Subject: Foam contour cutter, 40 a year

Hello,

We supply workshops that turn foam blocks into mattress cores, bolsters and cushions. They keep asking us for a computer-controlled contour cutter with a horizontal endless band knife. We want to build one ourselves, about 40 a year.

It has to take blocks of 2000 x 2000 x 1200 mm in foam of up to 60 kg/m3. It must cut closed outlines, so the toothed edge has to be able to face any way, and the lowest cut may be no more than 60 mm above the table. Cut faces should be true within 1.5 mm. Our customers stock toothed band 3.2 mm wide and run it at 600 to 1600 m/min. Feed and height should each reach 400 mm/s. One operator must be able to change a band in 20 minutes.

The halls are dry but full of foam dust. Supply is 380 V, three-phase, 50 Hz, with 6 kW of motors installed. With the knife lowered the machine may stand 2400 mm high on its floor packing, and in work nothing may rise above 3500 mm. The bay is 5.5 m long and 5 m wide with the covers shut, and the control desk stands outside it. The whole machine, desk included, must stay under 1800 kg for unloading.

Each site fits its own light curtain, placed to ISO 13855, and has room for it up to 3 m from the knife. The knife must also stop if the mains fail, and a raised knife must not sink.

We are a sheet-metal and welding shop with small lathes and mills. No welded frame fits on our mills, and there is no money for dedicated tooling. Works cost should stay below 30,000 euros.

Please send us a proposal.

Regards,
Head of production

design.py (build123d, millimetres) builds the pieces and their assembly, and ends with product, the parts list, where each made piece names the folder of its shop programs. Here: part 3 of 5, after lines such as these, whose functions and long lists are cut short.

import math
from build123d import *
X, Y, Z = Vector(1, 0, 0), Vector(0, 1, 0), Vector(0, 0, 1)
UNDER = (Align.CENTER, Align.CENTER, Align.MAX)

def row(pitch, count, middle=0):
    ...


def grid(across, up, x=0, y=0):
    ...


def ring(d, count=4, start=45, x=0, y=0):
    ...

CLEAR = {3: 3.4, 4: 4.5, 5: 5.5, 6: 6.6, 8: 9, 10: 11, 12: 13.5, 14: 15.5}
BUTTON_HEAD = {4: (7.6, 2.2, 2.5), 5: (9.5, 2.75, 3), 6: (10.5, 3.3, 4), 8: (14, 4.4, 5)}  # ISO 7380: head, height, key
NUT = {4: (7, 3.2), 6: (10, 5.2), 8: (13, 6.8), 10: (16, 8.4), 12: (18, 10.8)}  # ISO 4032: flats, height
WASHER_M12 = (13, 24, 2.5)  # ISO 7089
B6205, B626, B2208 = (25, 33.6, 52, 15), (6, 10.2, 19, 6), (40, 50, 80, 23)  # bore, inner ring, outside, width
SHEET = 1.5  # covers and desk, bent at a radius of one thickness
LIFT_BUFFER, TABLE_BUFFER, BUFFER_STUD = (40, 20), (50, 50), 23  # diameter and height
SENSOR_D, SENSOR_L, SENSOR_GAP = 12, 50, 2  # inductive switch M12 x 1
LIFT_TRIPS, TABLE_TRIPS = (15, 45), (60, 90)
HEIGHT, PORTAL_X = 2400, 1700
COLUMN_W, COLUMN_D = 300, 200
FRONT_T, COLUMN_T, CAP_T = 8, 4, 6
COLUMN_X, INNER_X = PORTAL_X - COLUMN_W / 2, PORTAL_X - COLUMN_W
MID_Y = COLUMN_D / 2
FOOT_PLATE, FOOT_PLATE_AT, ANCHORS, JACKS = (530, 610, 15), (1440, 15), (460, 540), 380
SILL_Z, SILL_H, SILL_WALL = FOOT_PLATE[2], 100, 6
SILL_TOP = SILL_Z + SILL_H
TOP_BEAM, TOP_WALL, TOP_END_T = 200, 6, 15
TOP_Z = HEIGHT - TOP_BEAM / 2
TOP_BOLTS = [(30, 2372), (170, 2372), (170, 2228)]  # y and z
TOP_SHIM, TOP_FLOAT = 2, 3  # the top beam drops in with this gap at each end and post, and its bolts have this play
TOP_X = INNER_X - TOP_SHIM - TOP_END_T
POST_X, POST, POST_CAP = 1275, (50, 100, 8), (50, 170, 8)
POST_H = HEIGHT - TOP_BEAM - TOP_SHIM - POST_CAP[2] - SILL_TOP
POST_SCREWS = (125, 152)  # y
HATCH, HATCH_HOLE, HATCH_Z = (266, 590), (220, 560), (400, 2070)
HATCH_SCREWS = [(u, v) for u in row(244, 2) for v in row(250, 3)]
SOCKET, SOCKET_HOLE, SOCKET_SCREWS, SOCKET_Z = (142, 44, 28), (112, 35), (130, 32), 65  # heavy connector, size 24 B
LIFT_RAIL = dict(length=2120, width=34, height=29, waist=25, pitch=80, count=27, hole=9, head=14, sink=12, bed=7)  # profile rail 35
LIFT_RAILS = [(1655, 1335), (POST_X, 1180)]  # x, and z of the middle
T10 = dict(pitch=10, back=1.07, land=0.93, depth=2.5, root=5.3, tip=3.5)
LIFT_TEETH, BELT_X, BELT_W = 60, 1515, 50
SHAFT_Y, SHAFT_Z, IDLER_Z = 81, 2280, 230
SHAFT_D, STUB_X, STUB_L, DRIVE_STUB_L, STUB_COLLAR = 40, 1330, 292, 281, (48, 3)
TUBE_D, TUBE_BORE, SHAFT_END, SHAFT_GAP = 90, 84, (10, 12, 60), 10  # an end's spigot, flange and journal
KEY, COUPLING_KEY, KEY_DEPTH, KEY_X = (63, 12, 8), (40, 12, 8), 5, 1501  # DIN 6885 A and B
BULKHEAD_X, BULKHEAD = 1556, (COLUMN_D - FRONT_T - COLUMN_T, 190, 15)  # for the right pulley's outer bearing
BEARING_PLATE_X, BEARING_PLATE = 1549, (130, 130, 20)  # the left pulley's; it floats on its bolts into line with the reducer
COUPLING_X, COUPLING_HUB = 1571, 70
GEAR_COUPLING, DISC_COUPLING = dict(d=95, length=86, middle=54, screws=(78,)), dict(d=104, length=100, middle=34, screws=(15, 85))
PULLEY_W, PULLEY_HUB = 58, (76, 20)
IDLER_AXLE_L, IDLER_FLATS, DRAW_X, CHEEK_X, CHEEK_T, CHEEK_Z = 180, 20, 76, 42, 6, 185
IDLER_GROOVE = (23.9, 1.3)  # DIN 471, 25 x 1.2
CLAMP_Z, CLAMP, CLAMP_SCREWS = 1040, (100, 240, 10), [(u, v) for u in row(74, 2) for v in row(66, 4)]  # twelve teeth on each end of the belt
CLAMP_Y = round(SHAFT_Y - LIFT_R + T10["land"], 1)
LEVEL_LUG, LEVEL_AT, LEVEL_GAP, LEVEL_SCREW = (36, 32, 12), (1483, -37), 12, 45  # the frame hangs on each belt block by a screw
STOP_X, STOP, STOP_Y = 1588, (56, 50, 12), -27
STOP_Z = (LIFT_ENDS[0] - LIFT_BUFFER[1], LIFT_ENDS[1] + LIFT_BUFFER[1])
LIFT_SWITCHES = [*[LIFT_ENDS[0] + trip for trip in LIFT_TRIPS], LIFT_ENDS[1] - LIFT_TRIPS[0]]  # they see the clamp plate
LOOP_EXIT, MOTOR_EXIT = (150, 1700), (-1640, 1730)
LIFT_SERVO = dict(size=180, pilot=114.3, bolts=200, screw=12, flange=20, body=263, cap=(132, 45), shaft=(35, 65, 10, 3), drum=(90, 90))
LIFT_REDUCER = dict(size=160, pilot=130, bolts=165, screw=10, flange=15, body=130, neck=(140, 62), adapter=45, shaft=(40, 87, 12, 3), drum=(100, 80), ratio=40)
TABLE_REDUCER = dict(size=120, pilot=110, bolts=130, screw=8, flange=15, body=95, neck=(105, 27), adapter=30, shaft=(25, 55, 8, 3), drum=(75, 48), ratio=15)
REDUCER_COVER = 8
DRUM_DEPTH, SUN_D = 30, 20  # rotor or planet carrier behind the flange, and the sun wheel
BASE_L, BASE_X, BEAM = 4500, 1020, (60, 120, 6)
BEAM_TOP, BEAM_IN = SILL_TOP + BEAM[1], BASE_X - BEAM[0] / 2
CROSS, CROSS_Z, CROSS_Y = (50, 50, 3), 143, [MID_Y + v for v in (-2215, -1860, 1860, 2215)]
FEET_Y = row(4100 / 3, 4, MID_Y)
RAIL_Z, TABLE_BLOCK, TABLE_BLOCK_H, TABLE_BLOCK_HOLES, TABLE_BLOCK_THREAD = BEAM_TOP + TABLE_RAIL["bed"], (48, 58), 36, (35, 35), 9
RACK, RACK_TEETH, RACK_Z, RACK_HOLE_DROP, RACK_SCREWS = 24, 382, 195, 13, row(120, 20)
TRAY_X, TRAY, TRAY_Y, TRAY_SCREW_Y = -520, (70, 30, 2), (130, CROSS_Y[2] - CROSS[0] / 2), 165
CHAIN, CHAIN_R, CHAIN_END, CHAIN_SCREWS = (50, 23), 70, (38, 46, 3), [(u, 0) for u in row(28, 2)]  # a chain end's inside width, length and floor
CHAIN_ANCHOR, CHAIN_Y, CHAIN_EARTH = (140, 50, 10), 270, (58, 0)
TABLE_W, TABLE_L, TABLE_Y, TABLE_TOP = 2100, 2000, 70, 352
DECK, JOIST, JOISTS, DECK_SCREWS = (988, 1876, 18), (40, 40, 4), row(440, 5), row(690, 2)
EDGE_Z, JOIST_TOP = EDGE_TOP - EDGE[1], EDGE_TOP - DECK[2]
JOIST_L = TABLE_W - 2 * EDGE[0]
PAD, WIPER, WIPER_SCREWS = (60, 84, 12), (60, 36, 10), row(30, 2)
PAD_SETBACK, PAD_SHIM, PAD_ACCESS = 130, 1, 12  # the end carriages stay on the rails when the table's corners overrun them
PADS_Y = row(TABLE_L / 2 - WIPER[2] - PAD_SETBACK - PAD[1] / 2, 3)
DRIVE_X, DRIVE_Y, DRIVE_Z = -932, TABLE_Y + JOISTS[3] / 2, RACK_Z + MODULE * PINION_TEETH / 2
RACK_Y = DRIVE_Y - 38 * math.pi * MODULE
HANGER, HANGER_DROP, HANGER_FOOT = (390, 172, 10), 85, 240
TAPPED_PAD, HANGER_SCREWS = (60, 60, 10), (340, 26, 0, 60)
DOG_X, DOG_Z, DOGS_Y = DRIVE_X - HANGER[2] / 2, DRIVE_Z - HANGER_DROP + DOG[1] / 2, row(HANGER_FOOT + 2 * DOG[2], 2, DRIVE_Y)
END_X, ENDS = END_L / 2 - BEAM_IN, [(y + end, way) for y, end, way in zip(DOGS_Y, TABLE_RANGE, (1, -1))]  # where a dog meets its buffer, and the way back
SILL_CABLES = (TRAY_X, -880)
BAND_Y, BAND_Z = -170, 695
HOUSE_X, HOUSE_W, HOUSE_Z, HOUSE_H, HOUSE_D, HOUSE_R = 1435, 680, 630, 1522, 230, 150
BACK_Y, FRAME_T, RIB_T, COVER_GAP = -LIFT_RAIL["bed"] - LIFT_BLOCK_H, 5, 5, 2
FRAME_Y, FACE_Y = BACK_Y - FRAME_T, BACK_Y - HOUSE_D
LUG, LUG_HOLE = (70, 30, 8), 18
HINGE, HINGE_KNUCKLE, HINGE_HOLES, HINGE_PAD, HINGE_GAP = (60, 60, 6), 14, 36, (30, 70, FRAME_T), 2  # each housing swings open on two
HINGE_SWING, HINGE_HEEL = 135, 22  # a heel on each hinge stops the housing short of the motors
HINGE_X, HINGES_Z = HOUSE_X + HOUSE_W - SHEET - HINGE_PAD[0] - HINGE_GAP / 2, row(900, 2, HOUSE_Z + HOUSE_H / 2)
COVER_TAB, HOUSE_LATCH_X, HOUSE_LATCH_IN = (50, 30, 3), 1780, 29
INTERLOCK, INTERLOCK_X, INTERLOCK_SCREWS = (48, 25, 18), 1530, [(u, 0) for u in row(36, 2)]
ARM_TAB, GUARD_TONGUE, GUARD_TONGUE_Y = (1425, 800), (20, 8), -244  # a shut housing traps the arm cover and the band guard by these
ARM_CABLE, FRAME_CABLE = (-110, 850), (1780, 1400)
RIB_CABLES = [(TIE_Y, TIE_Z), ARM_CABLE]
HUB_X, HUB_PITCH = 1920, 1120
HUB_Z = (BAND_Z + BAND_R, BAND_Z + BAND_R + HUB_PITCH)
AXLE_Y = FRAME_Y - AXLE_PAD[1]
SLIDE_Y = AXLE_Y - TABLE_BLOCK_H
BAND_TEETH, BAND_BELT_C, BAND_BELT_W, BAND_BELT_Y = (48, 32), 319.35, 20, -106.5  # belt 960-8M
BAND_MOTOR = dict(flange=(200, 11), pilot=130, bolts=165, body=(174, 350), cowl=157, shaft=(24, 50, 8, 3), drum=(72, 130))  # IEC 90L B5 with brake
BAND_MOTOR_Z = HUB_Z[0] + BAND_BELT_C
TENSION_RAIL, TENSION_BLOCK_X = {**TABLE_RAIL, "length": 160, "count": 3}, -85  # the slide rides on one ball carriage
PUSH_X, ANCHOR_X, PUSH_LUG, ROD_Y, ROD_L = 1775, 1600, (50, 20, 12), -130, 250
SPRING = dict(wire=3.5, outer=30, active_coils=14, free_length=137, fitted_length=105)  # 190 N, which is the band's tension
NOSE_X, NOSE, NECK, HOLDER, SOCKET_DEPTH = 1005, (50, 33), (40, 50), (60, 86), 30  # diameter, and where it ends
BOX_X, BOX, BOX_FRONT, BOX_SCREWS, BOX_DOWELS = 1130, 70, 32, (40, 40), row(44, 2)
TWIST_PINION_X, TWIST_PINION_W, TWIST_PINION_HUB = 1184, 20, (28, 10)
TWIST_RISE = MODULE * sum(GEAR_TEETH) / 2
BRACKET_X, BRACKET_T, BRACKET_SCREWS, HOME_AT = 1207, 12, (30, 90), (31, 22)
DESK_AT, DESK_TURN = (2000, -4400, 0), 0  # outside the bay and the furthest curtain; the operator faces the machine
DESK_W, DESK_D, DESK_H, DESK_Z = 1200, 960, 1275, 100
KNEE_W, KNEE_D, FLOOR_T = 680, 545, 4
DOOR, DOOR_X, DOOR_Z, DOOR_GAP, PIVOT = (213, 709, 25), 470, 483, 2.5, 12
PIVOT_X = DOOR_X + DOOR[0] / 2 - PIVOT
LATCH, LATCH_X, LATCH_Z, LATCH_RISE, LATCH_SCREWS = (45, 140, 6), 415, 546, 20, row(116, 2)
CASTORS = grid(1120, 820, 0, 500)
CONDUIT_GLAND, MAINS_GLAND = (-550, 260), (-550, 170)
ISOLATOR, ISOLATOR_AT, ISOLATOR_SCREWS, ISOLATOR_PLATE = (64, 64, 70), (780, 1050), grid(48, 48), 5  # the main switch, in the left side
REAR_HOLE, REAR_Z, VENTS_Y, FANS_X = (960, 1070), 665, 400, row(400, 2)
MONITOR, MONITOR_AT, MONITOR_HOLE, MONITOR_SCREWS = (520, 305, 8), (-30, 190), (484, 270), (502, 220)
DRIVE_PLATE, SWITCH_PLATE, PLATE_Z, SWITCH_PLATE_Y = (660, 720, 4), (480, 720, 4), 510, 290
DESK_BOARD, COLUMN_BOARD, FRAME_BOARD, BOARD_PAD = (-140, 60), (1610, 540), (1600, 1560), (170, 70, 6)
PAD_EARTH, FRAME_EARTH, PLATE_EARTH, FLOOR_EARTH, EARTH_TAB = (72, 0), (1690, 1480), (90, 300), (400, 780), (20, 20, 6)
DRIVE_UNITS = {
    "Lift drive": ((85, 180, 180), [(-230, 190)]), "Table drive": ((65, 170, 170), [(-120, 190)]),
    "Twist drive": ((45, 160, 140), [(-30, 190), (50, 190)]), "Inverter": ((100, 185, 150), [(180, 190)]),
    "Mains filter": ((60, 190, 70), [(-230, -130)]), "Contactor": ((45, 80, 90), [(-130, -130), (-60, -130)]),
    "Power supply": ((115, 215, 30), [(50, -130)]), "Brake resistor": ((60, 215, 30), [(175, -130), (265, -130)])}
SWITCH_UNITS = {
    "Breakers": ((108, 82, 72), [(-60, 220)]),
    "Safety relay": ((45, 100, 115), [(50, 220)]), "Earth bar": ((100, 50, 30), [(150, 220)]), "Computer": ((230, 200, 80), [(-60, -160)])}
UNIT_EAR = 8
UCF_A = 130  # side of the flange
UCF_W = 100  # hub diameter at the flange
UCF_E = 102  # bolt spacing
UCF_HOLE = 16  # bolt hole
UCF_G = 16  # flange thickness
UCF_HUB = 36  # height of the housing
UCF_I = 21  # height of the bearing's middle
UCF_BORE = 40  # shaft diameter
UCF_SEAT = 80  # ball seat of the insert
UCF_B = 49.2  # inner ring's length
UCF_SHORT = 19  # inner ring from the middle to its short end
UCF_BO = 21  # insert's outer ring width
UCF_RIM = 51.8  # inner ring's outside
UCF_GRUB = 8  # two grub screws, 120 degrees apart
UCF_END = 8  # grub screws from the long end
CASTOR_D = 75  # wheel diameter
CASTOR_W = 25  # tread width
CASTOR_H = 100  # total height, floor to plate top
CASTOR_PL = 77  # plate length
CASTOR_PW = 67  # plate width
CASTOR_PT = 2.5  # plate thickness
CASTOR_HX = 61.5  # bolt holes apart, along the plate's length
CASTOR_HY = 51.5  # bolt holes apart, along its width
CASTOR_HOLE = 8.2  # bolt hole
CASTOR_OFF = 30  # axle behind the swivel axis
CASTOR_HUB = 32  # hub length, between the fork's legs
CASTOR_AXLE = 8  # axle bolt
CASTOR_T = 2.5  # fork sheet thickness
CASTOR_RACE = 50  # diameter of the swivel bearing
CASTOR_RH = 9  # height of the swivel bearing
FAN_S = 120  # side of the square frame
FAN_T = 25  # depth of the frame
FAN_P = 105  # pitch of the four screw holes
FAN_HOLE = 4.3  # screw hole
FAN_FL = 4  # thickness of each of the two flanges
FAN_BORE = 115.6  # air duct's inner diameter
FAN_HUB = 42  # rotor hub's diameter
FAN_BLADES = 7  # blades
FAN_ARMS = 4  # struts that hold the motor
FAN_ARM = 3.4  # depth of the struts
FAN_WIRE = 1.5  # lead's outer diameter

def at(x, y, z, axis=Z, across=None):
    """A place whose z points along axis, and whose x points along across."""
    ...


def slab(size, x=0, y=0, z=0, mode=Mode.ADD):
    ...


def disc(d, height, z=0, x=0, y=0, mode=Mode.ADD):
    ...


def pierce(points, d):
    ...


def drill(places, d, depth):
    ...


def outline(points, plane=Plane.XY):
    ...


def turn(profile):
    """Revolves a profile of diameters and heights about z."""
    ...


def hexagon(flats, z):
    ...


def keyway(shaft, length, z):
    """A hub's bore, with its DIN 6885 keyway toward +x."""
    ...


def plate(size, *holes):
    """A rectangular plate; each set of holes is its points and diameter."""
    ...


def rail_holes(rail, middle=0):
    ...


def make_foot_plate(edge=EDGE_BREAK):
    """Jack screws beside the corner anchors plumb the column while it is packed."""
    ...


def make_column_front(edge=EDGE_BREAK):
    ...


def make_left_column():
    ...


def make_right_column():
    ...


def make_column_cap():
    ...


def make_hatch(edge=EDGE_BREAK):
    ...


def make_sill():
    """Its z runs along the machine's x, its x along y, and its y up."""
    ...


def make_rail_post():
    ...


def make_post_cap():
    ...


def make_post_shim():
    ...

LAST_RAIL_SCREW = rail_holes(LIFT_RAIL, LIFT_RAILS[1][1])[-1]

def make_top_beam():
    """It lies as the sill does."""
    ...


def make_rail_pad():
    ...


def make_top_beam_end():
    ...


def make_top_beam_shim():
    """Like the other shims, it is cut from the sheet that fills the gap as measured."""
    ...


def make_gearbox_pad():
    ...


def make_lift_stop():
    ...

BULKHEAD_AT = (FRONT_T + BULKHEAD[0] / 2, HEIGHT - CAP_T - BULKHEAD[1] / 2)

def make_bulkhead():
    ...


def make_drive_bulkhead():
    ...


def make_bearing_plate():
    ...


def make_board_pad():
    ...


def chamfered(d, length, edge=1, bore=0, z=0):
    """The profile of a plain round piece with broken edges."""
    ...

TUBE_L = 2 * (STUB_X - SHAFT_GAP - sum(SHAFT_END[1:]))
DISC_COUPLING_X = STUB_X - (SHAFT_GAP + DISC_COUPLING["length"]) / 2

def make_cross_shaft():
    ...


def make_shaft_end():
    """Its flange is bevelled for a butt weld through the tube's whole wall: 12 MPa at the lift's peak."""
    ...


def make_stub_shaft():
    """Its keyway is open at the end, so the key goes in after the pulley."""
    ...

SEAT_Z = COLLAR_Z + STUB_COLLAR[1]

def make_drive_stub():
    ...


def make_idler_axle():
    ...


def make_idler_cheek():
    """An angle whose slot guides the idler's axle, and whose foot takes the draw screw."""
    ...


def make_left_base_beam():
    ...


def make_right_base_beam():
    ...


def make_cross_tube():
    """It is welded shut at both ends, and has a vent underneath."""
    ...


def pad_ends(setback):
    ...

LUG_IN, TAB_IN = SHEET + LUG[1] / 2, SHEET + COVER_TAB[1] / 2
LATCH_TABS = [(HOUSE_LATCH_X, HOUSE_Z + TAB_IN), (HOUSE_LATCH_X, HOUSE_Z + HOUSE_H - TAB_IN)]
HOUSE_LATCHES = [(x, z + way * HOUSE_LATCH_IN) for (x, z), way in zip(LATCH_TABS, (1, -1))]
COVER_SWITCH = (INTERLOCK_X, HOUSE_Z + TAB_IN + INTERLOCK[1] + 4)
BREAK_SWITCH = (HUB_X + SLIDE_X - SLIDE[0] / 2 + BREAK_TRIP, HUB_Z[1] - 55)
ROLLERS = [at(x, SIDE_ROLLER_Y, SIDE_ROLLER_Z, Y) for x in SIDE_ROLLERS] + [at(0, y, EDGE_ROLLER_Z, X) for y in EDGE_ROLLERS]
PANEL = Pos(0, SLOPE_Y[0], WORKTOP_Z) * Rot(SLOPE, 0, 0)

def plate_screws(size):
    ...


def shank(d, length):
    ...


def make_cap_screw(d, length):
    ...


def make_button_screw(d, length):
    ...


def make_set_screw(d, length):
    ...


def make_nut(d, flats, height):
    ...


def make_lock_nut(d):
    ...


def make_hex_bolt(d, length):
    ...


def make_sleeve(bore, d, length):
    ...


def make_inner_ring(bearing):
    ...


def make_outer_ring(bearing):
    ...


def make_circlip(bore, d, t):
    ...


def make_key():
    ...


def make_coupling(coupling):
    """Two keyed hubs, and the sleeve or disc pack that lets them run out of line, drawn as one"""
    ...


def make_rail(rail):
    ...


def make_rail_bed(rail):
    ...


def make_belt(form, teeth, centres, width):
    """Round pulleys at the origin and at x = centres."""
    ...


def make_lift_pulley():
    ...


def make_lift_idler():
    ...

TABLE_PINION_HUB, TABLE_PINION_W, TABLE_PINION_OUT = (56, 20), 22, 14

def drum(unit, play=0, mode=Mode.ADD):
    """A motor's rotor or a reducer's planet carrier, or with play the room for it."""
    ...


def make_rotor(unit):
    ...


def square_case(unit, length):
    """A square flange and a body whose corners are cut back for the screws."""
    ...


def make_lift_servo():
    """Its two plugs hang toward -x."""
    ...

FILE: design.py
def reducer_length(reducer):
    return reducer["body"] + reducer["neck"][1] + reducer["adapter"]


def make_reducer(reducer, servo):
    size, body, (neck_d, neck_l) = reducer["size"], reducer["body"], reducer["neck"]
    with BuildPart() as part:
        square_case(reducer, body)
        disc(reducer["pilot"] - 0.04, 8)
        disc(neck_d, neck_l, -body - neck_l)
        cover, length, width = at(size / 2 - 2, 0, -0.6 * body, X, Z), 0.8 * body, 0.6 * size
        with Locations(cover):
            slab((length, width, REDUCER_COVER))
            with Locations(*grid(length - 16, width - 16)):  # the cover's screws
                disc(BUTTON_HEAD[5][0], BUTTON_HEAD[5][1], REDUCER_COVER)
        disc(reducer["shaft"][0] + 0.1, body + 8, -body, mode=Mode.SUBTRACT)
        drum(reducer, 0.5, Mode.SUBTRACT)
        disc(servo["shaft"][0] + 20.1, neck_l + 10, -body - neck_l, mode=Mode.SUBTRACT)
    return part.part


def make_reducer_adapter(reducer, servo):
    end = -reducer_length(reducer)
    with BuildPart() as part:
        with BuildSketch(Plane.XY.offset(end)):
            RectangleRounded(servo["size"], servo["size"], servo["size"] / 20)
            pierce([(0, 0)], servo["shaft"][0] + 20.1)
        extrude(amount=reducer["adapter"])
        disc(servo["pilot"], 4, end, mode=Mode.SUBTRACT)
        drill([at(u, v, end, -Z) for u, v in ring(servo["bolts"])], servo["screw"], 24)
    return part.part


def make_reducer_output(reducer):
    with BuildPart() as part:
        add(make_rotor(reducer))
        disc(SUN_D + 0.2, reducer["drum"][1] - 10, -DRUM_DEPTH - reducer["drum"][1], mode=Mode.SUBTRACT)
    return part.part


def make_reducer_input(reducer, servo):
    end = -reducer_length(reducer)
    with BuildPart() as part:
        disc(servo["shaft"][0] + 20, -end - reducer["body"] + 4.9, end + 5)
        disc(SUN_D, reducer["body"] - DRUM_DEPTH - 10.5, -reducer["body"])
        keyway(servo["shaft"], servo["shaft"][1], end)
    return part.part


def make_band_motor():
    """The terminal box faces +x, and the spring brake lies under the fan's cowl."""
    (flange_d, flange_t), (d, length), cowl = BAND_MOTOR["flange"], BAND_MOTOR["body"], BAND_MOTOR["cowl"]
    with BuildPart() as part:
        with BuildSketch():
            Circle(flange_d / 2)
            pierce(ring(BAND_MOTOR["bolts"]), 12)
        extrude(amount=-flange_t)
        disc(BAND_MOTOR["pilot"], 3.5)
        disc(137, 40, -flange_t - 40)
        with BuildSketch(Plane.XY.offset(-50)):
            Circle(d / 2 - 12)
            with PolarLocations(d / 2 - 8, 24):
                Rectangle(16, 3)
        extrude(amount=50 + cowl - length)
        turn([(0, -length), (d - 30, -length), (d, 15 - length), (d, cowl - length), (0, cowl - length)])
        slab((70, 98, 98), 99, 0, -160)
        disc(BAND_MOTOR["shaft"][0] + 0.1, 2 * DRUM_DEPTH, -DRUM_DEPTH, mode=Mode.SUBTRACT)
        drum(BAND_MOTOR, 0.5, Mode.SUBTRACT)
    return part.part


# ---- Bought electrics and fittings
def make_buffer(d, height):
    with BuildPart() as part:
        turn(shank(8, BUFFER_STUD) + [(8, 0), (d, 0), (d, height - 2), (d - 4, height), (0, height)])
    return part.part


def make_sensor():
    """It looks along +z from its face at z = 0."""
    with BuildPart() as part:
        turn(chamfered(SENSOR_D, SENSOR_L, 0.6, z=-SENSOR_L))
    return part.part


def make_socket():
    with BuildPart() as part:
        add(plate((*SOCKET[:2], 4), (grid(*SOCKET_SCREWS), CLEAR[4])))
        slab((SOCKET_HOLE[0] + 6, SOCKET[1] - 4, SOCKET[2]))
        slab((SOCKET_HOLE[0] - 6, SOCKET_HOLE[1] - 3, 14), z=-14)
    return part.part


PLUG_H, PLUG_BOSS, GLAND_THREAD = 70, (60, 30), 15
PLUG_TOP = SOCKET[2] + PLUG_H


def make_plug():
    """The conduit's fitting screws into the M50 entry on its top."""
    with BuildPart() as part:
        slab((SOCKET_HOLE[0] + 10, SOCKET[1], PLUG_H), z=SOCKET[2] - 12)
        chamfer(part.edges().group_by(Axis.Z)[-1], 8)
        disc(*PLUG_BOSS, PLUG_TOP - PLUG_BOSS[1])
        slab((SOCKET_HOLE[0] + 6, SOCKET[1] - 4, SOCKET[2]), mode=Mode.SUBTRACT)
        slab((*SOCKET_HOLE, PLUG_TOP - 22), mode=Mode.SUBTRACT)
        drill([at(0, 0, PLUG_TOP)], 50, 22)
    return part.part


def make_gland(d, flats, height, bore):
    with BuildPart() as part:
        turn([(0, -GLAND_THREAD), (d, -GLAND_THREAD), (d, 0.3 * height), (flats - 1, 0.3 * height), (flats - 1, 0.75 * height), (bore + 5, height), (0, height)])
        extrude(hexagon(flats, 0), 0.24 * height)
        Hole(bore / 2)
    return part.part


def make_grommet(hole):
    with BuildPart() as part:
        turn([(hole - 3, -8), (hole - 1, -8), (hole, -7), (hole, 0), (hole + 5, 0), (hole + 4, 2), (hole - 1, 2), (hole - 3, 1)])
    return part.part


def make_chain_end():
    """The cables are tied to its floor."""
    inside, length, floor = CHAIN_END
    with BuildPart() as part:
        slab((CHAIN[0], length, CHAIN[1]))
        fillet(part.edges().filter_by(Axis.X).group_by(Axis.Z)[-1], 10)
        slab((inside, length, CHAIN[1]), z=floor, mode=Mode.SUBTRACT)
        drill([at(u, v, floor) for u, v in CHAIN_SCREWS], CLEAR[4], floor)
    return part.part


def hinge_screws(side):
    return [at(side * HINGE_HOLES / 2, HINGE[2] - HINGE_KNUCKLE / 2, z, Y) for z in row(HINGE_HOLES, 2)]


def make_hinge_leaf(side):
    """The pin lies on z. The leaf toward +x has the middle knuckle; the other has the outer two, the pin and the heel."""
    (width, height, t), r = HINGE, HINGE_KNUCKLE / 2
    with BuildPart() as part:
        slab((width / 2, t, height), side * width / 4, t / 2 - r, -height / 2)
        Cylinder(r, height)
        if side < 0:
            face = [Vector(x, t - r).rotate(Axis.Z, HINGE_SWING) for x in (0, width / 2)]
            extrude(outline([*face, (-width / 2, t - r), (0, t - r)]), HINGE_HEEL / 2, both=True)
        with Locations(*[(0, 0, z) for z in (row(height, 2) if side > 0 else [0])]):
            Box(2 * r + 0.6, 2 * r + 0.6, height / 2 + 0.1, mode=Mode.SUBTRACT)
        if side > 0:
            Hole(3.05)
        else:
            Cylinder(3, height)
        drill(hinge_screws(side), CLEAR[5], t)
    return part.part


INTERLOCK_EAR = 4


def make_interlock():
    """The coded switch and its actuator have the same case."""
    with BuildPart() as part:
        add(plate((*INTERLOCK[:2], INTERLOCK_EAR), (INTERLOCK_SCREWS, CLEAR[4])))
        slab((26, *INTERLOCK[1:]))
        chamfer(part.edges().group_by(Axis.Z)[-1], 1.5)
    return part.part


def make_isolator():
    """It hangs behind the panel, below z = 0."""
    with BuildPart() as part:
        slab(ISOLATOR, z=-ISOLATOR[2])
        drill([at(u, v, 0) for u, v in ISOLATOR_SCREWS], 4, 8)
        drill([at(0, 0, 0)], 9, 20)
    return part.part


def make_isolator_plate():
    with BuildPart() as part:
        add(plate((*ISOLATOR[:2], ISOLATOR_PLATE), (ISOLATOR_SCREWS, CLEAR[4])))
        disc(54, 12)
        Hole(6.05)
    return part.part


def make_isolator_knob():
    with BuildPart() as part:
        turn(chamfered(50, 6, z=12.1))
        disc(12, 12.1)
        slab((6, 6, 18), z=-18)
        with BuildSketch(Plane.XY.offset(18)):
            SlotOverall(50, 14, rotation=90)
        extrude(amount=18, taper=4)
        drill([at(7, 12, 27, X)], 8, 14)  # for a padlock
    return part.part


EARTH_WIRE = (16, 0, 2.8)


def make_earth_lug():
    with BuildPart() as part:
        disc(9.5, 1)
        slab((10, 4.8, 1), 5)
        with Locations(at(*EARTH_WIRE, X)):
            Cylinder(2.7, 8, align=UNDER)
            Cylinder(1.8, 8, align=UNDER, mode=Mode.SUBTRACT)
        Hole(2.15)
    return part.part


def make_unit(size):
    """An enclosed electric unit with two ears, and terminal steps at its ends."""
    w, h, d = size
    with BuildPart() as part:
        add(plate((w, h + 4 * UNIT_EAR, 2), ([(0, v) for v in row(h + 2 * UNIT_EAR, 2)], CLEAR[4])))
        slab(size)
        with Locations(*[(0, v, d) for v in row(h, 2)]):
            Box(w, 30, 24, mode=Mode.SUBTRACT)
        drill([at(u, v, d - 12) for u in row(10, int(w // 10) - 1) for v in row(h - 15, 2)], 5, 3)
    return part.part


def make_monitor():
    with BuildPart() as part:
        slab(MONITOR)
        chamfer(part.edges().group_by(Axis.Z)[-1], 2)
        slab((MONITOR_HOLE[0] - 2, MONITOR_HOLE[1] - 2, 45), z=-45)
        slab((*MONITOR_HOLE, 3), z=MONITOR[2] - 3, mode=Mode.SUBTRACT)
        drill([at(u, v, 0, -Z) for u, v in grid(*MONITOR_SCREWS)], 4, 6)
    return part.part


def make_screen():
    return plate((MONITOR_HOLE[0] - 3, MONITOR_HOLE[1] - 3, 2))


def make_bezel(height):
    with BuildPart() as part:
        turn([(0, -14), (22, -14), (22, 0), (44, 0), (44, height - 3), (38, height), (12, height), (12, 0), (0, 0)])
    return part.part


def make_selector_knob():
    with BuildPart() as part:
        turn(chamfered(36, 8, z=9))
        disc(12, 9)
        with BuildSketch(Plane.XY.offset(17)):
            SlotOverall(36, 10, rotation=135)
        extrude(amount=14, taper=5)
    return part.part


def make_mushroom():
    with BuildPart() as part:
        turn([(0, 0), (12, 0), (12, 14), (26, 14), (26, 20), (48, 20), (48, 30), (42, 35), (24, 38), (0, 38)])
    return part.part


def make_contact_block():
    """It screws onto the control's body from behind the panel."""
    with BuildPart() as part:
        disc(30, 14, -14)
        slab((30, 40, 32), z=-46)
        disc(22, 14, -14, mode=Mode.SUBTRACT)
    return part.part


def make_latch():
    with BuildPart() as part:
        with BuildSketch():
            with Locations((0, -LATCH_RISE)):
                RectangleRounded(*LATCH[:2], 4)
        extrude(amount=LATCH[2])
        slab((LATCH[0] - 14, LATCH[1] - 36, 3), 0, -LATCH_RISE, LATCH[2] - 3, Mode.SUBTRACT)
        disc(22, 8 + LATCH[2], -8)
        Hole(6.05)
        drill([at(0, v - LATCH_RISE, 0, -Z) for v in LATCH_SCREWS], 4, LATCH[2] - 0.8)
    return part.part


def make_latch_handle():
    with BuildPart() as part:
        disc(12, 8.2 + LATCH[2], -8.1)
        slab((8, 8, 2.8), z=-10.9)
        disc(28, 8, LATCH[2] + 0.1)
        with BuildSketch(Plane.XY.offset(LATCH[2] + 0.5)):
            with Locations((0, -LATCH_RISE)):
                SlotOverall(96, 15, rotation=90)
        extrude(amount=6)
        drill([at(0, 0, -10.9, -Z)], 5, 10)
    return part.part


def make_latch_tongue():
    with BuildPart() as part:
        slab((80, 18, 3), 28, 0, -11.1)
        slab((12, 18, 9.4), 62, 0, -11.1)
        slab((8.1, 8.1, 3), z=-11.1, mode=Mode.SUBTRACT)
    return part.part


def make_housing_tongue():
    with BuildPart() as part:
        slab((47, 18, 3), 11.5, 0, -11.1)
        chamfer(part.edges().filter_by(Axis.X).group_by(Axis.Z)[-1], 2)
        slab((8.1, 8.1, 3), z=-11.1, mode=Mode.SUBTRACT)
    return part.part


def make_ucf_housing():
    with BuildPart() as housing:
        with BuildSketch():
            RectangleRounded(UCF_A, UCF_A, (UCF_A - UCF_E) / 2)
        extrude(amount=UCF_G)
        fillet(housing.edges().group_by(Axis.Z)[-1], 1.5)
        with Locations((0, 0, UCF_G)):
            Cone(UCF_W / 2 - 0.5, 0.46 * UCF_W, UCF_HUB - UCF_G, align=(Align.CENTER, Align.CENTER, Align.MIN))
        with Locations(Pos(0, 0, (UCF_G + UCF_HUB) / 2 + 1) * Rot(0, 0, -90) * Rot(0, 90, 0)):  # the grease nipple
            Cylinder(3.5, UCF_W / 2 + 4, align=(Align.CENTER, Align.CENTER, Align.MIN))
            Cylinder(2.2, UCF_W / 2 + 8, align=(Align.CENTER, Align.CENTER, Align.MIN))
        with Locations((0, 0, UCF_I)):
            Sphere(UCF_SEAT / 2 + 0.05, mode=Mode.SUBTRACT)  # the insert swivels in this seat
        with Locations((0, 0, UCF_I / 2)):
            Box(UCF_SEAT + 0.1, UCF_BO + 0.6, UCF_I, mode=Mode.SUBTRACT)  # the insert goes in here, turned on edge
        Cylinder(0.42 * UCF_A, 0.7 * UCF_G, mode=Mode.SUBTRACT)  # the back is hollow
        with GridLocations(UCF_E, UCF_E, 2, 2):
            Cylinder(UCF_HOLE / 2, 3 * UCF_G, mode=Mode.SUBTRACT)
    return housing.part

def make_ucf_outer_ring():
    with BuildPart() as part:
        with Locations((0, 0, UCF_I)):
            Sphere(UCF_SEAT / 2)
            Cylinder(UCF_SEAT, UCF_BO, mode=Mode.INTERSECT)
            Cylinder(UCF_RIM / 2 + 0.05, UCF_BO, mode=Mode.SUBTRACT)
    return part.part


UCF_GRUBS = [Rot(0, 0, turned) * at(UCF_BORE / 2 + 6, 0, UCF_I - UCF_SHORT + UCF_B - UCF_END, X) for turned in (-60, 60)]


def make_ucf_inner_ring():
    with BuildPart() as part:
        turn(chamfered(UCF_RIM, UCF_B, 0.6, UCF_BORE, UCF_I - UCF_SHORT))
        drill(UCF_GRUBS, UCF_GRUB, UCF_BORE / 2)
    return part.part


def make_castor_plate():
    with BuildPart() as plate:
        with Locations((0, 0, -CASTOR_PT / 2)):
            Box(CASTOR_PL, CASTOR_PW, CASTOR_PT)
        fillet(plate.edges().filter_by(Axis.Z), 2.5 * CASTOR_PT)
        with GridLocations(CASTOR_HX, CASTOR_HY, 2, 2):
            Hole(CASTOR_HOLE / 2)
        with Locations((0, 0, -CASTOR_PT)):  # upper ball race
            Cone(0.36 * CASTOR_RACE, 0.46 * CASTOR_RACE, 0.45 * CASTOR_RH, rotation=(180, 0, 0), align=(Align.CENTER, Align.CENTER, Align.MIN))
        floor = CASTOR_PT + CASTOR_RH + CASTOR_T
        with Locations((0, 0, -floor / 2 - 0.2)):  # king pin, riveted under the fork
            Cylinder(CASTOR_AXLE / 2 + 1, floor + 0.4 - CASTOR_PT)
        with Locations((0, 0, -floor - 0.2)):
            Cone(0.8 * CASTOR_AXLE + 1, 0.6 * CASTOR_AXLE, 0.3 * CASTOR_AXLE, rotation=(180, 0, 0), align=(Align.CENTER, Align.CENTER, Align.MIN))
        Cylinder(0.8 * CASTOR_AXLE, CASTOR_PT, mode=Mode.SUBTRACT)  # the pin's head lies sunk in the plate
    return plate.part


def make_castor_fork():
    top, axle = -CASTOR_PT - CASTOR_RH, CASTOR_D / 2 - CASTOR_H
    with BuildPart() as fork:
        with BuildSketch(Plane.YZ):  # bent sheet: a crown and two legs
            with Locations((0, top - CASTOR_H)):
                RectangleRounded(CASTOR_HUB + 2 * CASTOR_T, 2 * CASTOR_H, 2.5 * CASTOR_T)
                RectangleRounded(CASTOR_HUB, 2 * CASTOR_H - 2 * CASTOR_T, 1.5 * CASTOR_T, mode=Mode.SUBTRACT)
        extrude(amount=2 * CASTOR_D, both=True)
        with BuildSketch(Plane.XZ):  # outline from the side
            with Locations((-CASTOR_OFF, axle)):
                Circle(1.3 * CASTOR_AXLE)
            with Locations((0, top - CASTOR_RH / 2)):
                Rectangle(CASTOR_RACE, CASTOR_RH)
            make_hull()
        extrude(amount=CASTOR_D, both=True, mode=Mode.INTERSECT)
        with Locations((0, 0, top)):  # lower ball race
            Cone(CASTOR_RACE / 2, 0.46 * CASTOR_RACE, 0.5 * CASTOR_RH, align=(Align.CENTER, Align.CENTER, Align.MIN))
        with Locations((0, 0, top)):
            Cylinder(CASTOR_AXLE / 2 + 1.1, 3 * CASTOR_RH, mode=Mode.SUBTRACT)
        with Locations(Location((-CASTOR_OFF, 0, axle), (90, 0, 0))):
            Cylinder(CASTOR_AXLE / 2, CASTOR_HUB + 2 * CASTOR_T + 1.6 * CASTOR_AXLE)
        for side in (-1, 1):  # bolt head and nut
            with BuildSketch(Plane((-CASTOR_OFF, side * (CASTOR_HUB / 2 + CASTOR_T), axle), (1, 0, 0), (0, side, 0))):
                RegularPolygon(0.8 * CASTOR_AXLE, 6, major_radius=False)
            extrude(amount=0.65 * CASTOR_AXLE)
    return fork.part


def make_castor_wheel():
    with BuildPart() as wheel:
        with Locations(Location((-CASTOR_OFF, 0, CASTOR_D / 2 - CASTOR_H), (90, 0, 0))):
            Cylinder(CASTOR_D / 2, CASTOR_W)
        fillet(wheel.edges().filter_by(GeomType.CIRCLE), 0.16 * CASTOR_W)
        for side in (-1, 1):
            with Locations(Location((-CASTOR_OFF, side * CASTOR_W / 2, CASTOR_D / 2 - CASTOR_H), (90, 0, 0))):
                Cylinder(0.38 * CASTOR_D, 0.06 * CASTOR_W, mode=Mode.SUBTRACT)  # the rim lies in from the tread
                Cylinder(0.33 * CASTOR_D, 0.6 * CASTOR_W, mode=Mode.SUBTRACT)
        with Locations(Location((-CASTOR_OFF, 0, CASTOR_D / 2 - CASTOR_H), (90, 0, 0))):
            Cylinder(0.9 * CASTOR_AXLE + 2, CASTOR_HUB - 0.4)
            Cylinder(CASTOR_AXLE / 2 + 0.1, 2 * CASTOR_HUB, mode=Mode.SUBTRACT)
    return wheel.part


def make_fan_frame():
    with BuildPart() as frame:
        with BuildSketch(Plane.XY, Plane.XY.offset(FAN_T - FAN_FL)):
            RectangleRounded(FAN_S, FAN_S, (FAN_S - FAN_P) * 0.42)
        extrude(amount=FAN_FL)
        with Locations((0, 0, FAN_T / 2)):
            Cylinder(FAN_S / 2 - 0.2, FAN_T)
            Cylinder(FAN_BORE / 2, FAN_T, mode=Mode.SUBTRACT)
        with Locations((0, 0, FAN_ARM / 2)):
            Cylinder(FAN_HUB / 2, FAN_ARM)  # motor's base, with the circuit board inside
        reach = (FAN_BORE + 1 - FAN_HUB) / 2 + 1
        for k in range(FAN_ARMS):
            with Locations(Location((0, 0, 0), (0, 0, 360 / FAN_ARMS * k - 90)) * Location((FAN_HUB / 2 - 1 + reach / 2, 0, FAN_ARM / 2))):
                Box(reach, 2 * FAN_WIRE + 1.4, FAN_ARM)
        with Locations(*[(x, y, FAN_T / 2) for x in (-FAN_P / 2, FAN_P / 2) for y in (-FAN_P / 2, FAN_P / 2)]):
            Cylinder(FAN_HOLE / 2, FAN_T, mode=Mode.SUBTRACT)
        with Locations((0, -FAN_HUB / 2 + 1 - FAN_S / 2, FAN_WIRE / 2)):
            Box(2 * FAN_WIRE + 0.1, FAN_S, FAN_WIRE + 0.1, mode=Mode.SUBTRACT)  # the leads' channel, out through the flange
    return frame.part


def make_fan_rotor():
    low, high = FAN_ARM + 0.4, FAN_T - 0.5
    tall, tip = high - low - 0.8, FAN_BORE / 2 - 0.012 * FAN_S - 0.1
    with BuildPart() as blade:
        for r, lean in ((FAN_HUB / 2 - 0.6, 48), (tip + 2, 28)):
            c, s = math.cos(math.radians(lean)), math.sin(math.radians(lean))
            half = tall / s / 2 * 0.94
            with BuildSketch(Plane((r, 0, (low + high) / 2), (0, c, s), (1, 0, 0))):
                with BuildLine():
                    ThreePointArc((-half, 0), (0, half * 0.14 + 0.5 + FAN_S / 150), (half, 0))
                    ThreePointArc((half, 0), (0, half * 0.14), (-half, 0))
                make_face()
        loft()
        with Locations((0, 0, (low + high) / 2)):
            Cylinder(tip, high - low, mode=Mode.INTERSECT)
    with BuildPart() as rotor:
        with Locations((0, 0, (low + high) / 2)):
            Cylinder(FAN_HUB / 2, high - low)
        fillet(rotor.edges().group_by(Axis.Z)[-1], FAN_HUB * 0.04)
        for k in range(FAN_BLADES):
            add(blade.part.rotate(Axis.Z, 360 / FAN_BLADES * k))
    return rotor.part


# ---- Places
def other_side(v):
    return Vector(-v.X, v.Y, v.Z)


def mirrored(place):
    plane = Plane(place)
    return at(*other_side(plane.origin), other_side(plane.z_dir), other_side(plane.x_dir))


def turned_over(place, t):
    """The left twin of a flat piece is the same piece with its other face up."""
    plane = Plane(place)
    return at(*other_side(plane.origin + plane.z_dir * t), -other_side(plane.z_dir), other_side(plane.x_dir))


def pair(*places):
    return [*map(mirrored, places), *places]


def flat_pair(t, *places):
    return [*[turned_over(place, t) for place in places], *places]


def front(x, z, y):
    return at(x, y, z, -Y)


def on(places, points, z=0, turned=Location()):
    return [place * Pos(u, v, z) * turned for place in places for u, v in points]


def along(places, *heights):
    return [place * Pos(0, 0, z) for place in places for z in heights]


def behind(places, *walls):
    return [place * Pos(0, 0, -wall) * Rot(180, 0, 0) for place, wall in zip(places, walls)]


def radial(places, radius, *heights):
    return [place * at(radius, 0, z, X) for place in places for z in heights]


def heads(x, way=1, rise=0):
    return [at(side * x, BAND_Y, BAND_Z + rise, X * (side * way), Z * side) for side in (-1, 1)]


def in_desk(places):
    return [DESK * place for place in places]


DESK = Location(DESK_AT, (0, 0, DESK_TURN))
PLACES = {}


def put(name, piece, places):
    PLACES[name] = list(places)
    return [place * piece for place in PLACES[name]]


if __name__ == "__main__":
    over = Rot(180, 0, 0)
    flange_units = pair(at(INNER_X + COLUMN_T, SHAFT_Y, SHAFT_Z, X)) + [at(BULKHEAD_X + BULKHEAD[2], SHAFT_Y, SHAFT_Z, X)]
    hatches = pair(*[at(COLUMN_X, COLUMN_D, z, Y) for z in HATCH_Z])
    socket = [at(COLUMN_X, COLUMN_D, SOCKET_Z, Y)]
    lift_rails = pair(*[at(x, -LIFT_RAIL["bed"], z, -Y, Z) for x, z in LIFT_RAILS])
    rail_screws = on(lift_rails, [(x, 0) for x in rail_holes(LIFT_RAIL)], LIFT_RAIL["height"] - LIFT_RAIL["sink"])
    rail_end_screws = [rail_screws.pop(k * LIFT_RAIL["count"] - 1) for k in (4, 2)][::-1]
    lift_pulleys = pair(at(BELT_X, SHAFT_Y, SHAFT_Z, X))
    idlers = pair(at(BELT_X, SHAFT_Y, IDLER_Z, X, Z))
    idler_bearings = along(idlers, -PULLEY_W / 2, PULLEY_W / 2 - B6205[3])
    coupling = [at(-COUPLING_X, SHAFT_Y, SHAFT_Z, -X)]
    disc_couplings = pair(at(DISC_COUPLING_X, SHAFT_Y, SHAFT_Z, X))
    stubs = pair(at(STUB_X, SHAFT_Y, SHAFT_Z, X))
    shaft_ends = pair(at(TUBE_L / 2 - SHAFT_END[0], SHAFT_Y, SHAFT_Z, X))
    bearing_plate = [at(-BEARING_PLATE_X, SHAFT_Y, SHAFT_Z, -X)]
    key_y, key_half = SHAFT_Y + SHAFT_D / 2 - KEY_DEPTH, COUPLING_KEY[0] / 2
    coupling_keys = [key_half - STUB_X - DRIVE_STUB_L, *row(2 * (STUB_X + key_half), 2), *row(2 * (STUB_X - SHAFT_GAP - key_half), 2)]
    levellers = pair(at(*LEVEL_AT, CLAMP_Z + CLAMP[1] / 2))
    lift_output = [at(-PORTAL_X, SHAFT_Y, SHAFT_Z, X)]
    lift_reducer = [at(-PORTAL_X, SHAFT_Y, SHAFT_Z, X, Z)]
    lift_servo = along(lift_reducer, -reducer_length(LIFT_REDUCER))
    lift_stops = pair(at(STOP_X, STOP_Y, STOP_Z[0]), at(STOP_X, STOP_Y, STOP_Z[1], -Z))
    lift_switches = [front(BELT_X, z, 0) for z in LIFT_SWITCHES]
    feet = pair(*[at(BASE_X, y, 0) for y in FEET_Y])
    table_rails = pair(at(BASE_X, MID_Y, RAIL_Z, Z, Y))
    rack = [at(-BEAM_IN, RACK_Y, RACK_Z, X)]
    end_stops = [at(DOG_X, y - way * TABLE_BUFFER[1], DOG_Z, Y * way) for y, way in ENDS]
    end_switches = [at(DOG_X, y + way * trip, 0) for y, way in ENDS for trip in TABLE_TRIPS][:3]
    chain_anchors = [at(TRAY_X, CHAIN_Y, SILL_TOP), at(TRAY_X, TABLE_Y + JOISTS[3], JOIST_TOP - JOIST[1] - CHAIN_ANCHOR[2], -Z)]
    chain_ends = along(chain_anchors[:1], TRAY[2]) + chain_anchors[1:]
    table_blocks = pair(*[at(BASE_X, TABLE_Y + y, RAIL_Z, Z, Y) for y in PADS_Y])
    pads = pair(at(BASE_X, TABLE_Y, EDGE_Z - PAD[2]))
    corner_pads = [at(x, TABLE_Y + y, EDGE_Z - PAD[2], Z, X * math.copysign(1, y)) for x, y in grid(2 * BASE_X, 2 * PADS_Y[2])]
    wipers = [pad * end for places, setback in ((pads, 0), (corner_pads, PAD_SETBACK)) for pad in places for end in pad_ends(setback)]
    decks = pair(at(JOIST_L / 4, TABLE_Y, JOIST_TOP))
    hanger = [at(DRIVE_X - HANGER[2], DRIVE_Y, DRIVE_Z, X)]
    tapped_pads = on(hanger, [(u, HANGER_SCREWS[3]) for u in row(HANGER_SCREWS[0], 2)])
    table_reducer = [at(DRIVE_X, DRIVE_Y, DRIVE_Z, -X, Z)]
    table_servo = along(table_reducer, -reducer_length(TABLE_REDUCER))
    table_pinion = along(table_reducer, TABLE_PINION_OUT)
    side_frames = flat_pair(FRAME_T, front(HOUSE_X, BAND_Z, BACK_Y))
    hub_caps = pair(*[front(HUB_X, z, FACE_Y) for z in HUB_Z])
    axles = pair(*[front(HUB_X, z, AXLE_Y) for z in HUB_Z])[:3] + [front(HUB_X, HUB_Z[1], SLIDE_Y)]
    tension_rail = [front(HUB_X + TENSION_BLOCK_X, HUB_Z[1], FRAME_Y)]
    tension_rail_holes = [(x, 0) for x in rail_holes(TENSION_RAIL)]
    hinges = [at(side * HINGE_X, BACK_Y + HINGE_KNUCKLE / 2, z, Z * side, X * side) for side in (-1, 1) for z in HINGES_Z]
    house_latches = [at(side * x, BACK_Y, z, Y, Z * -side) for side in (-1, 1) for x, z in HOUSE_LATCHES]
    cover_switches = pair(front(*COVER_SWITCH, FRAME_Y))
    actuators = pair(front(INTERLOCK_X, HOUSE_Z + TAB_IN, FRAME_Y - COVER_GAP - COVER_TAB[2]))
    cover_tabs = pair(*[front(x, z, FRAME_Y) for x, z in LATCH_TABS], *along(actuators[1:], -COVER_TAB[2]), at(ARM_TAB[0], FACE_Y + SHEET, ARM_TAB[1], Y))
    wheels = pair(*[front(HUB_X, z, BAND_Y) for z in HUB_Z])
    band_belt = [at(HUB_X, BAND_BELT_Y, HUB_Z[0], -Y, Z)]
    band_motor = [at(HUB_X, BACK_Y, BAND_MOTOR_Z, -Y, Z)]
    motor_pulley = on(band_belt, [(BAND_BELT_C, 0)])
    rod = [at(0, ROD_Y, HUB_Z[1], X)]
    spring_end = ANCHOR_X + SPRING["fitted_length"]
    break_switch = [front(*BREAK_SWITCH, BACK_Y)]
    rollers = [head * place for head in heads(NOSE_X) for place in ROLLERS]
    box_pins = pair(*[front(BOX_X + u, BAND_Z, BACK_Y + 1) for u in BOX_DOWELS])
    bushes = [box * at(0, 0, -s * BOX / 2, Z * s, X * s) for box in heads(BOX_X) for s in (1, -1)]
    twist_servos = heads(BRACKET_X + BRACKET_T, -1, TWIST_RISE)
    twist_pinions = pair(at(TWIST_PINION_X, BAND_Y, BAND_Z + TWIST_RISE, X))
    home_switches = pair(at(BRACKET_X, BAND_Y + HOME_AT[0], BAND_Z + HOME_AT[1], -X))
    pivots = in_desk(pair(*[at(PIVOT_X, PIVOT, DOOR_Z - end * (DOOR[1] / 2 + 1.05), Z * end) for end in (1, -1)]))
    latches = in_desk(front(x, LATCH_Z + LATCH_RISE, 0) for x in (-LATCH_X, LATCH_X))
    castors = in_desk(at(x, y, DESK_Z, Z, Y) for x, y in CASTORS)
    panel = in_desk([PANEL])
    drive_plate = in_desk([at(0, KNEE_D + SHEET + LUG[2], PLATE_Z, Y, -X)])
    switch_plate = in_desk([at(KNEE_W / 2 + SHEET + LUG[2], SWITCH_PLATE_Y, PLATE_Z, X)])
    plate_points = on(drive_plate, plate_screws(DRIVE_PLATE)) + on(switch_plate, plate_screws(SWITCH_PLATE))
    plate_t = DRIVE_PLATE[2]
    isolator = in_desk([at(-DESK_W / 2, *ISOLATOR_AT, -X, -Y)])
    mains_gland = in_desk([at(MAINS_GLAND[0], DESK_D, MAINS_GLAND[1], Y)])
    loom_glands = [at(MOTOR_EXIT[0], COLUMN_D, MOTOR_EXIT[1], Y), at(PORTAL_X, *LOOP_EXIT, X), front(*FRAME_CABLE, FRAME_Y)]
    conduit_ends = in_desk([at(CONDUIT_GLAND[0], DESK_D, CONDUIT_GLAND[1], Y)]) + along(socket, PLUG_TOP)
    board_pad = [at(COLUMN_BOARD[0], FRONT_T + BOARD_PAD[2], COLUMN_BOARD[1], Y, -Z)]
    boards = [*board_pad, front(*FRAME_BOARD, FRAME_Y), *on(switch_plate, [DESK_BOARD], plate_t)]
    fans = in_desk(front(x, REAR_Z + VENTS_Y, DESK_D) for x in FANS_X)
    earth_tabs = in_desk([*pair(at(PIVOT_X - 2 * PIVOT, SHEET, DOOR_Z, Y, Z)), front(0, REAR_Z, DESK_D)])
    earths = [*on(board_pad, [PAD_EARTH]), *on(chain_anchors, [CHAIN_EARTH]), front(*FRAME_EARTH, FRAME_Y), *on(switch_plate + drive_plate, [PLATE_EARTH], plate_t),
              *in_desk([at(*FLOOR_EARTH, DESK_Z + FLOOR_T)]), *along(earth_tabs, EARTH_TAB[2])]
    cable_holes = [at(x, MID_Y, SILL_TOP) for x in SILL_CABLES] + pair(*[at(HOUSE_X + RIB_T, y, z, X) for y, z in RIB_CABLES])
    sensor, sensor_nut = make_sensor(), make_nut(SENSOR_D, 18, 6)

    def unit(name):
        size, spots = {**DRIVE_UNITS, **SWITCH_UNITS}[name]
        return put(name, make_unit(size), on(drive_plate if name in DRIVE_UNITS else switch_plate, spots, plate_t))

    assembly = Compound(children=[
        *put("Foot plate", make_foot_plate(), pair(at(*FOOT_PLATE_AT, 0))),  # Foot plate
        *put("Column front", make_column_front(), flat_pair(FRONT_T, front(COLUMN_X, SILL_Z, FRONT_T))),  # Column front
        *put("Left column", make_left_column(), [at(-COLUMN_X, 0, SILL_Z)]),  # Left column
        *put("Right column", make_right_column(), [at(COLUMN_X, 0, SILL_Z)]),  # Right column
        *put("Column cap", make_column_cap(), [at(x, MID_Y, HEIGHT - CAP_T) for x in (-COLUMN_X, COLUMN_X)]),  # Column cap
        *put("Hatch", make_hatch(), hatches),  # Hatch
        *put("Hatch screw", make_button_screw(4, 6), on(hatches, HATCH_SCREWS, SHEET)),  # Hatch screw
        *put("Sill", make_sill(), [at(0, MID_Y, SILL_Z + SILL_H / 2, X)]),  # Sill
        *put("Rail post", make_rail_post(), [at(x, POST[1] / 2, SILL_TOP + POST_H / 2) for x in (-POST_X, POST_X)]),  # Rail post
        *put("Post cap", make_post_cap(), [at(x, POST_CAP[1] / 2, SILL_TOP + POST_H) for x in (-POST_X, POST_X)]),  # Post cap
        *put("Post shim", make_post_shim(), along(PLACES["Post cap"], POST_CAP[2])),  # Post shim
        *put("Post screw", make_cap_screw(6, 16), pair(*[at(POST_X, y, SILL_TOP + POST_H, -Z) for y in POST_SCREWS])),  # Post screw
        *put("Top beam", make_top_beam(), [at(0, MID_Y, TOP_Z, X)]),  # Top beam
        *put("Rail pad", make_rail_pad(), pair(at(POST_X, TOP_WALL, LAST_RAIL_SCREW, Y))),  # Rail pad
        *put("Top beam end", make_top_beam_end(), flat_pair(TOP_END_T, at(TOP_X, MID_Y, TOP_Z, X))),  # Top beam end
        *put("Top beam washer", make_sleeve(*WASHER_M12), pair(*[at(INNER_X + COLUMN_T, y, z, X) for y, z in TOP_BOLTS])),  # Top beam washer
        *put("Top beam bolt", make_cap_screw(12, 25), along(PLACES["Top beam washer"], WASHER_M12[2])),  # Top beam bolt
        *put("Top beam shim", make_top_beam_shim(), flat_pair(TOP_SHIM, at(INNER_X - TOP_SHIM, MID_Y, TOP_Z, X))),  # Top beam shim
        *put("Gearbox pad", make_gearbox_pad(), [at(COLUMN_T - PORTAL_X, SHAFT_Y, SHAFT_Z, X)]),  # Gearbox pad
        *put("Bulkhead", make_bulkhead(), [at(BULKHEAD_X, *BULKHEAD_AT, X)]),  # Bulkhead
        *put("Drive bulkhead", make_drive_bulkhead(), [at(-BEARING_PLATE_X - BEARING_PLATE[2] - BULKHEAD[2], *BULKHEAD_AT, X)]),  # Drive bulkhead
        *put("Board pad", make_board_pad(), along(board_pad, -BOARD_PAD[2])),  # Board pad
        *put("Lift stop", make_lift_stop(), flat_pair(STOP[2], *[at(STOP_X, -STOP[1] / 2, z) for z in (STOP_Z[0] - STOP[2], STOP_Z[1])])),  # Lift stop
        *put("Lift buffer", make_buffer(*LIFT_BUFFER), lift_stops),  # Lift buffer
        *put("Lift buffer nut", make_lock_nut(8), on(lift_stops, [(0, 0)], -STOP[2], over)),  # Lift buffer nut
        *put("Lift sensor", sensor, along(lift_switches, -CLAMP_Y - CLAMP[2] - SENSOR_GAP)),  # Lift sensor
        *put("Lift sensor nut", sensor_nut, along(lift_switches, -FRONT_T - 6)),  # Lift sensor nut
        *put("Socket", make_socket(), socket),  # Socket
        *put("Socket screw", make_cap_screw(4, 10), on(socket, grid(*SOCKET_SCREWS), 4)),  # Socket screw
        *put("Plug", make_plug(), socket),  # Plug
        *put("Lift rail bed", make_rail_bed(LIFT_RAIL), along(lift_rails, -LIFT_RAIL["bed"])),  # Lift rail bed
        *put("Lift rail", make_rail(LIFT_RAIL), lift_rails),  # Lift rail
        *put("Lift rail screw", make_cap_screw(8, 35), rail_screws),  # Lift rail screw
        *put("Rail end screw", make_cap_screw(8, 40), rail_end_screws),  # Rail end screw
        *put("Flange unit", make_ucf_housing(), flange_units),  # Flange unit
        *put("Flange unit outer ring", make_ucf_outer_ring(), flange_units),  # Flange unit outer ring
        *put("Flange unit inner ring", make_ucf_inner_ring(), flange_units),  # Flange unit inner ring
        *put("Grub screw", make_set_screw(UCF_GRUB, 6), [place * grub for place in flange_units for grub in UCF_GRUBS]),  # Grub screw
        *put("Flange unit bolt", make_cap_screw(14, 35), on(flange_units[:2], grid(UCF_E, UCF_E), UCF_G)),  # Flange unit bolt
        *put("Bulkhead bolt", make_cap_screw(14, 30), on(flange_units[2:], grid(UCF_E, UCF_E), UCF_G)),  # Bulkhead bolt
        *put("Bearing plate", make_bearing_plate(), bearing_plate),  # Bearing plate
        *put("Bearing plate washer", make_sleeve(*WASHER_M12), on(bearing_plate, grid(UCF_E, UCF_E), BEARING_PLATE[2] + BULKHEAD[2])),  # Bearing plate washer
        *put("Bearing plate bolt", make_cap_screw(12, 35), along(PLACES["Bearing plate washer"], WASHER_M12[2])),  # Bearing plate bolt
        *put("Stub inner ring", make_inner_ring(B2208), along(stubs[:1], SEAT_Z)),  # Stub inner ring
        *put("Stub outer ring", make_outer_ring(B2208), along(stubs[:1], SEAT_Z)),  # Stub outer ring
        *put("Cross shaft", make_cross_shaft(), [at(0, SHAFT_Y, SHAFT_Z, X)]),  # Cross shaft
        *put("Shaft end", make_shaft_end(), shaft_ends),  # Shaft end
        *put("Drive stub", make_drive_stub(), stubs[:1]),  # Drive stub
        *put("Stub shaft", make_stub_shaft(), stubs[1:]),  # Stub shaft
        *put("Key", make_key(), pair(at(KEY_X, key_y, SHAFT_Z, Y))),  # Key
        *put("Coupling key", plate(COUPLING_KEY), [at(x, key_y, SHAFT_Z, Y) for x in sorted(coupling_keys)]),  # Coupling key
        *put("Lift pulley", make_lift_pulley(), lift_pulleys),  # Lift pulley
        *put("Lift pulley screw", make_set_screw(8, 12), radial(lift_pulleys, COUPLING_HUB / 2, -(PULLEY_W + PULLEY_HUB[1]) / 2)),  # Lift pulley screw
        *put("Coupling", make_coupling(GEAR_COUPLING), coupling),  # Coupling
        *put("Disc coupling", make_coupling(DISC_COUPLING), disc_couplings),  # Disc coupling
        *put("Coupling screw", make_set_screw(8, 12), radial(coupling, COUPLING_HUB / 2, *GEAR_COUPLING["screws"])),  # Coupling screw
        *put("Disc coupling screw", make_set_screw(8, 12), radial(disc_couplings, COUPLING_HUB / 2, *DISC_COUPLING["screws"])),  # Disc coupling screw
        *put("Lift belt", make_belt(T10, (LIFT_TEETH, LIFT_TEETH), SHAFT_Z - IDLER_Z, BELT_W), idlers),  # Lift belt
        *put("Lift idler", make_lift_idler(), idlers),  # Lift idler
        *put("Idler axle", make_idler_axle(), idlers),  # Idler axle
        *put("Idler inner ring", make_inner_ring(B6205), idler_bearings),  # Idler inner ring
        *put("Idler outer ring", make_outer_ring(B6205), idler_bearings),  # Idler outer ring
        *put("Idler circlip", make_circlip(IDLER_GROOVE[0], 31, 1.2), along(idlers, -PULLEY_W / 2 - 1.25, PULLEY_W / 2 + 0.05)),  # Idler circlip
        *put("Idler cheek", make_idler_cheek(), [at(x + s * CHEEK_X, SHAFT_Y, CHEEK_Z, Y * -s, X * s) for x in (-BELT_X, BELT_X) for s in (-1, 1)]),  # Idler cheek
        *put("Draw screw", make_hex_bolt(10, 80), radial(idlers, IDLER_FLATS / 2, -DRAW_X, DRAW_X)),  # Draw screw
        *put("Draw nut", make_nut(10, *NUT[10]), radial(idlers, -IDLER_FLATS / 2 - NUT[10][1], -DRAW_X, DRAW_X)),  # Draw nut
        *put("Draw lock nut", make_nut(10, *NUT[10]), radial(idlers, CHEEK_Z - CHEEK_T - NUT[10][1] - IDLER_Z, -DRAW_X, DRAW_X)),  # Draw lock nut
        *put("Lift reducer", make_reducer(LIFT_REDUCER, LIFT_SERVO), lift_reducer),  # Lift reducer
        *put("Lift reducer adapter", make_reducer_adapter(LIFT_REDUCER, LIFT_SERVO), lift_reducer),  # Lift reducer adapter
        *put("Lift reducer output", make_reducer_output(LIFT_REDUCER), lift_output),  # Lift reducer output
        *put("Lift reducer input", make_reducer_input(LIFT_REDUCER, LIFT_SERVO), lift_reducer),  # Lift reducer input
        *put("Lift reducer screw", make_cap_screw(10, 30), on(lift_reducer, ring(LIFT_REDUCER["bolts"]), -LIFT_REDUCER["flange"], over)),  # Lift reducer screw

        *put("Lift servo", make_lift_servo(), lift_servo),  # Lift servo
        *put("Lift servo shaft", make_rotor(LIFT_SERVO), lift_servo),  # Lift servo shaft
        *put("Lift servo screw", make_cap_screw(12, 40), on(lift_servo, ring(LIFT_SERVO["bolts"]), -LIFT_SERVO["flange"], over)),  # Lift servo screw

        *put("Left base beam", make_left_base_beam(), [front(-BASE_X, SILL_TOP + BEAM[1] / 2, MID_Y)]),  # Left base beam
        *put("Right base beam", make_right_base_beam(), [front(BASE_X, SILL_TOP + BEAM[1] / 2, MID_Y)]),  # Right base beam
        *put("Cross tube", make_cross_tube(), [at(0, y, CROSS_Z, X) for y in CROSS_Y]),  # Cross tube
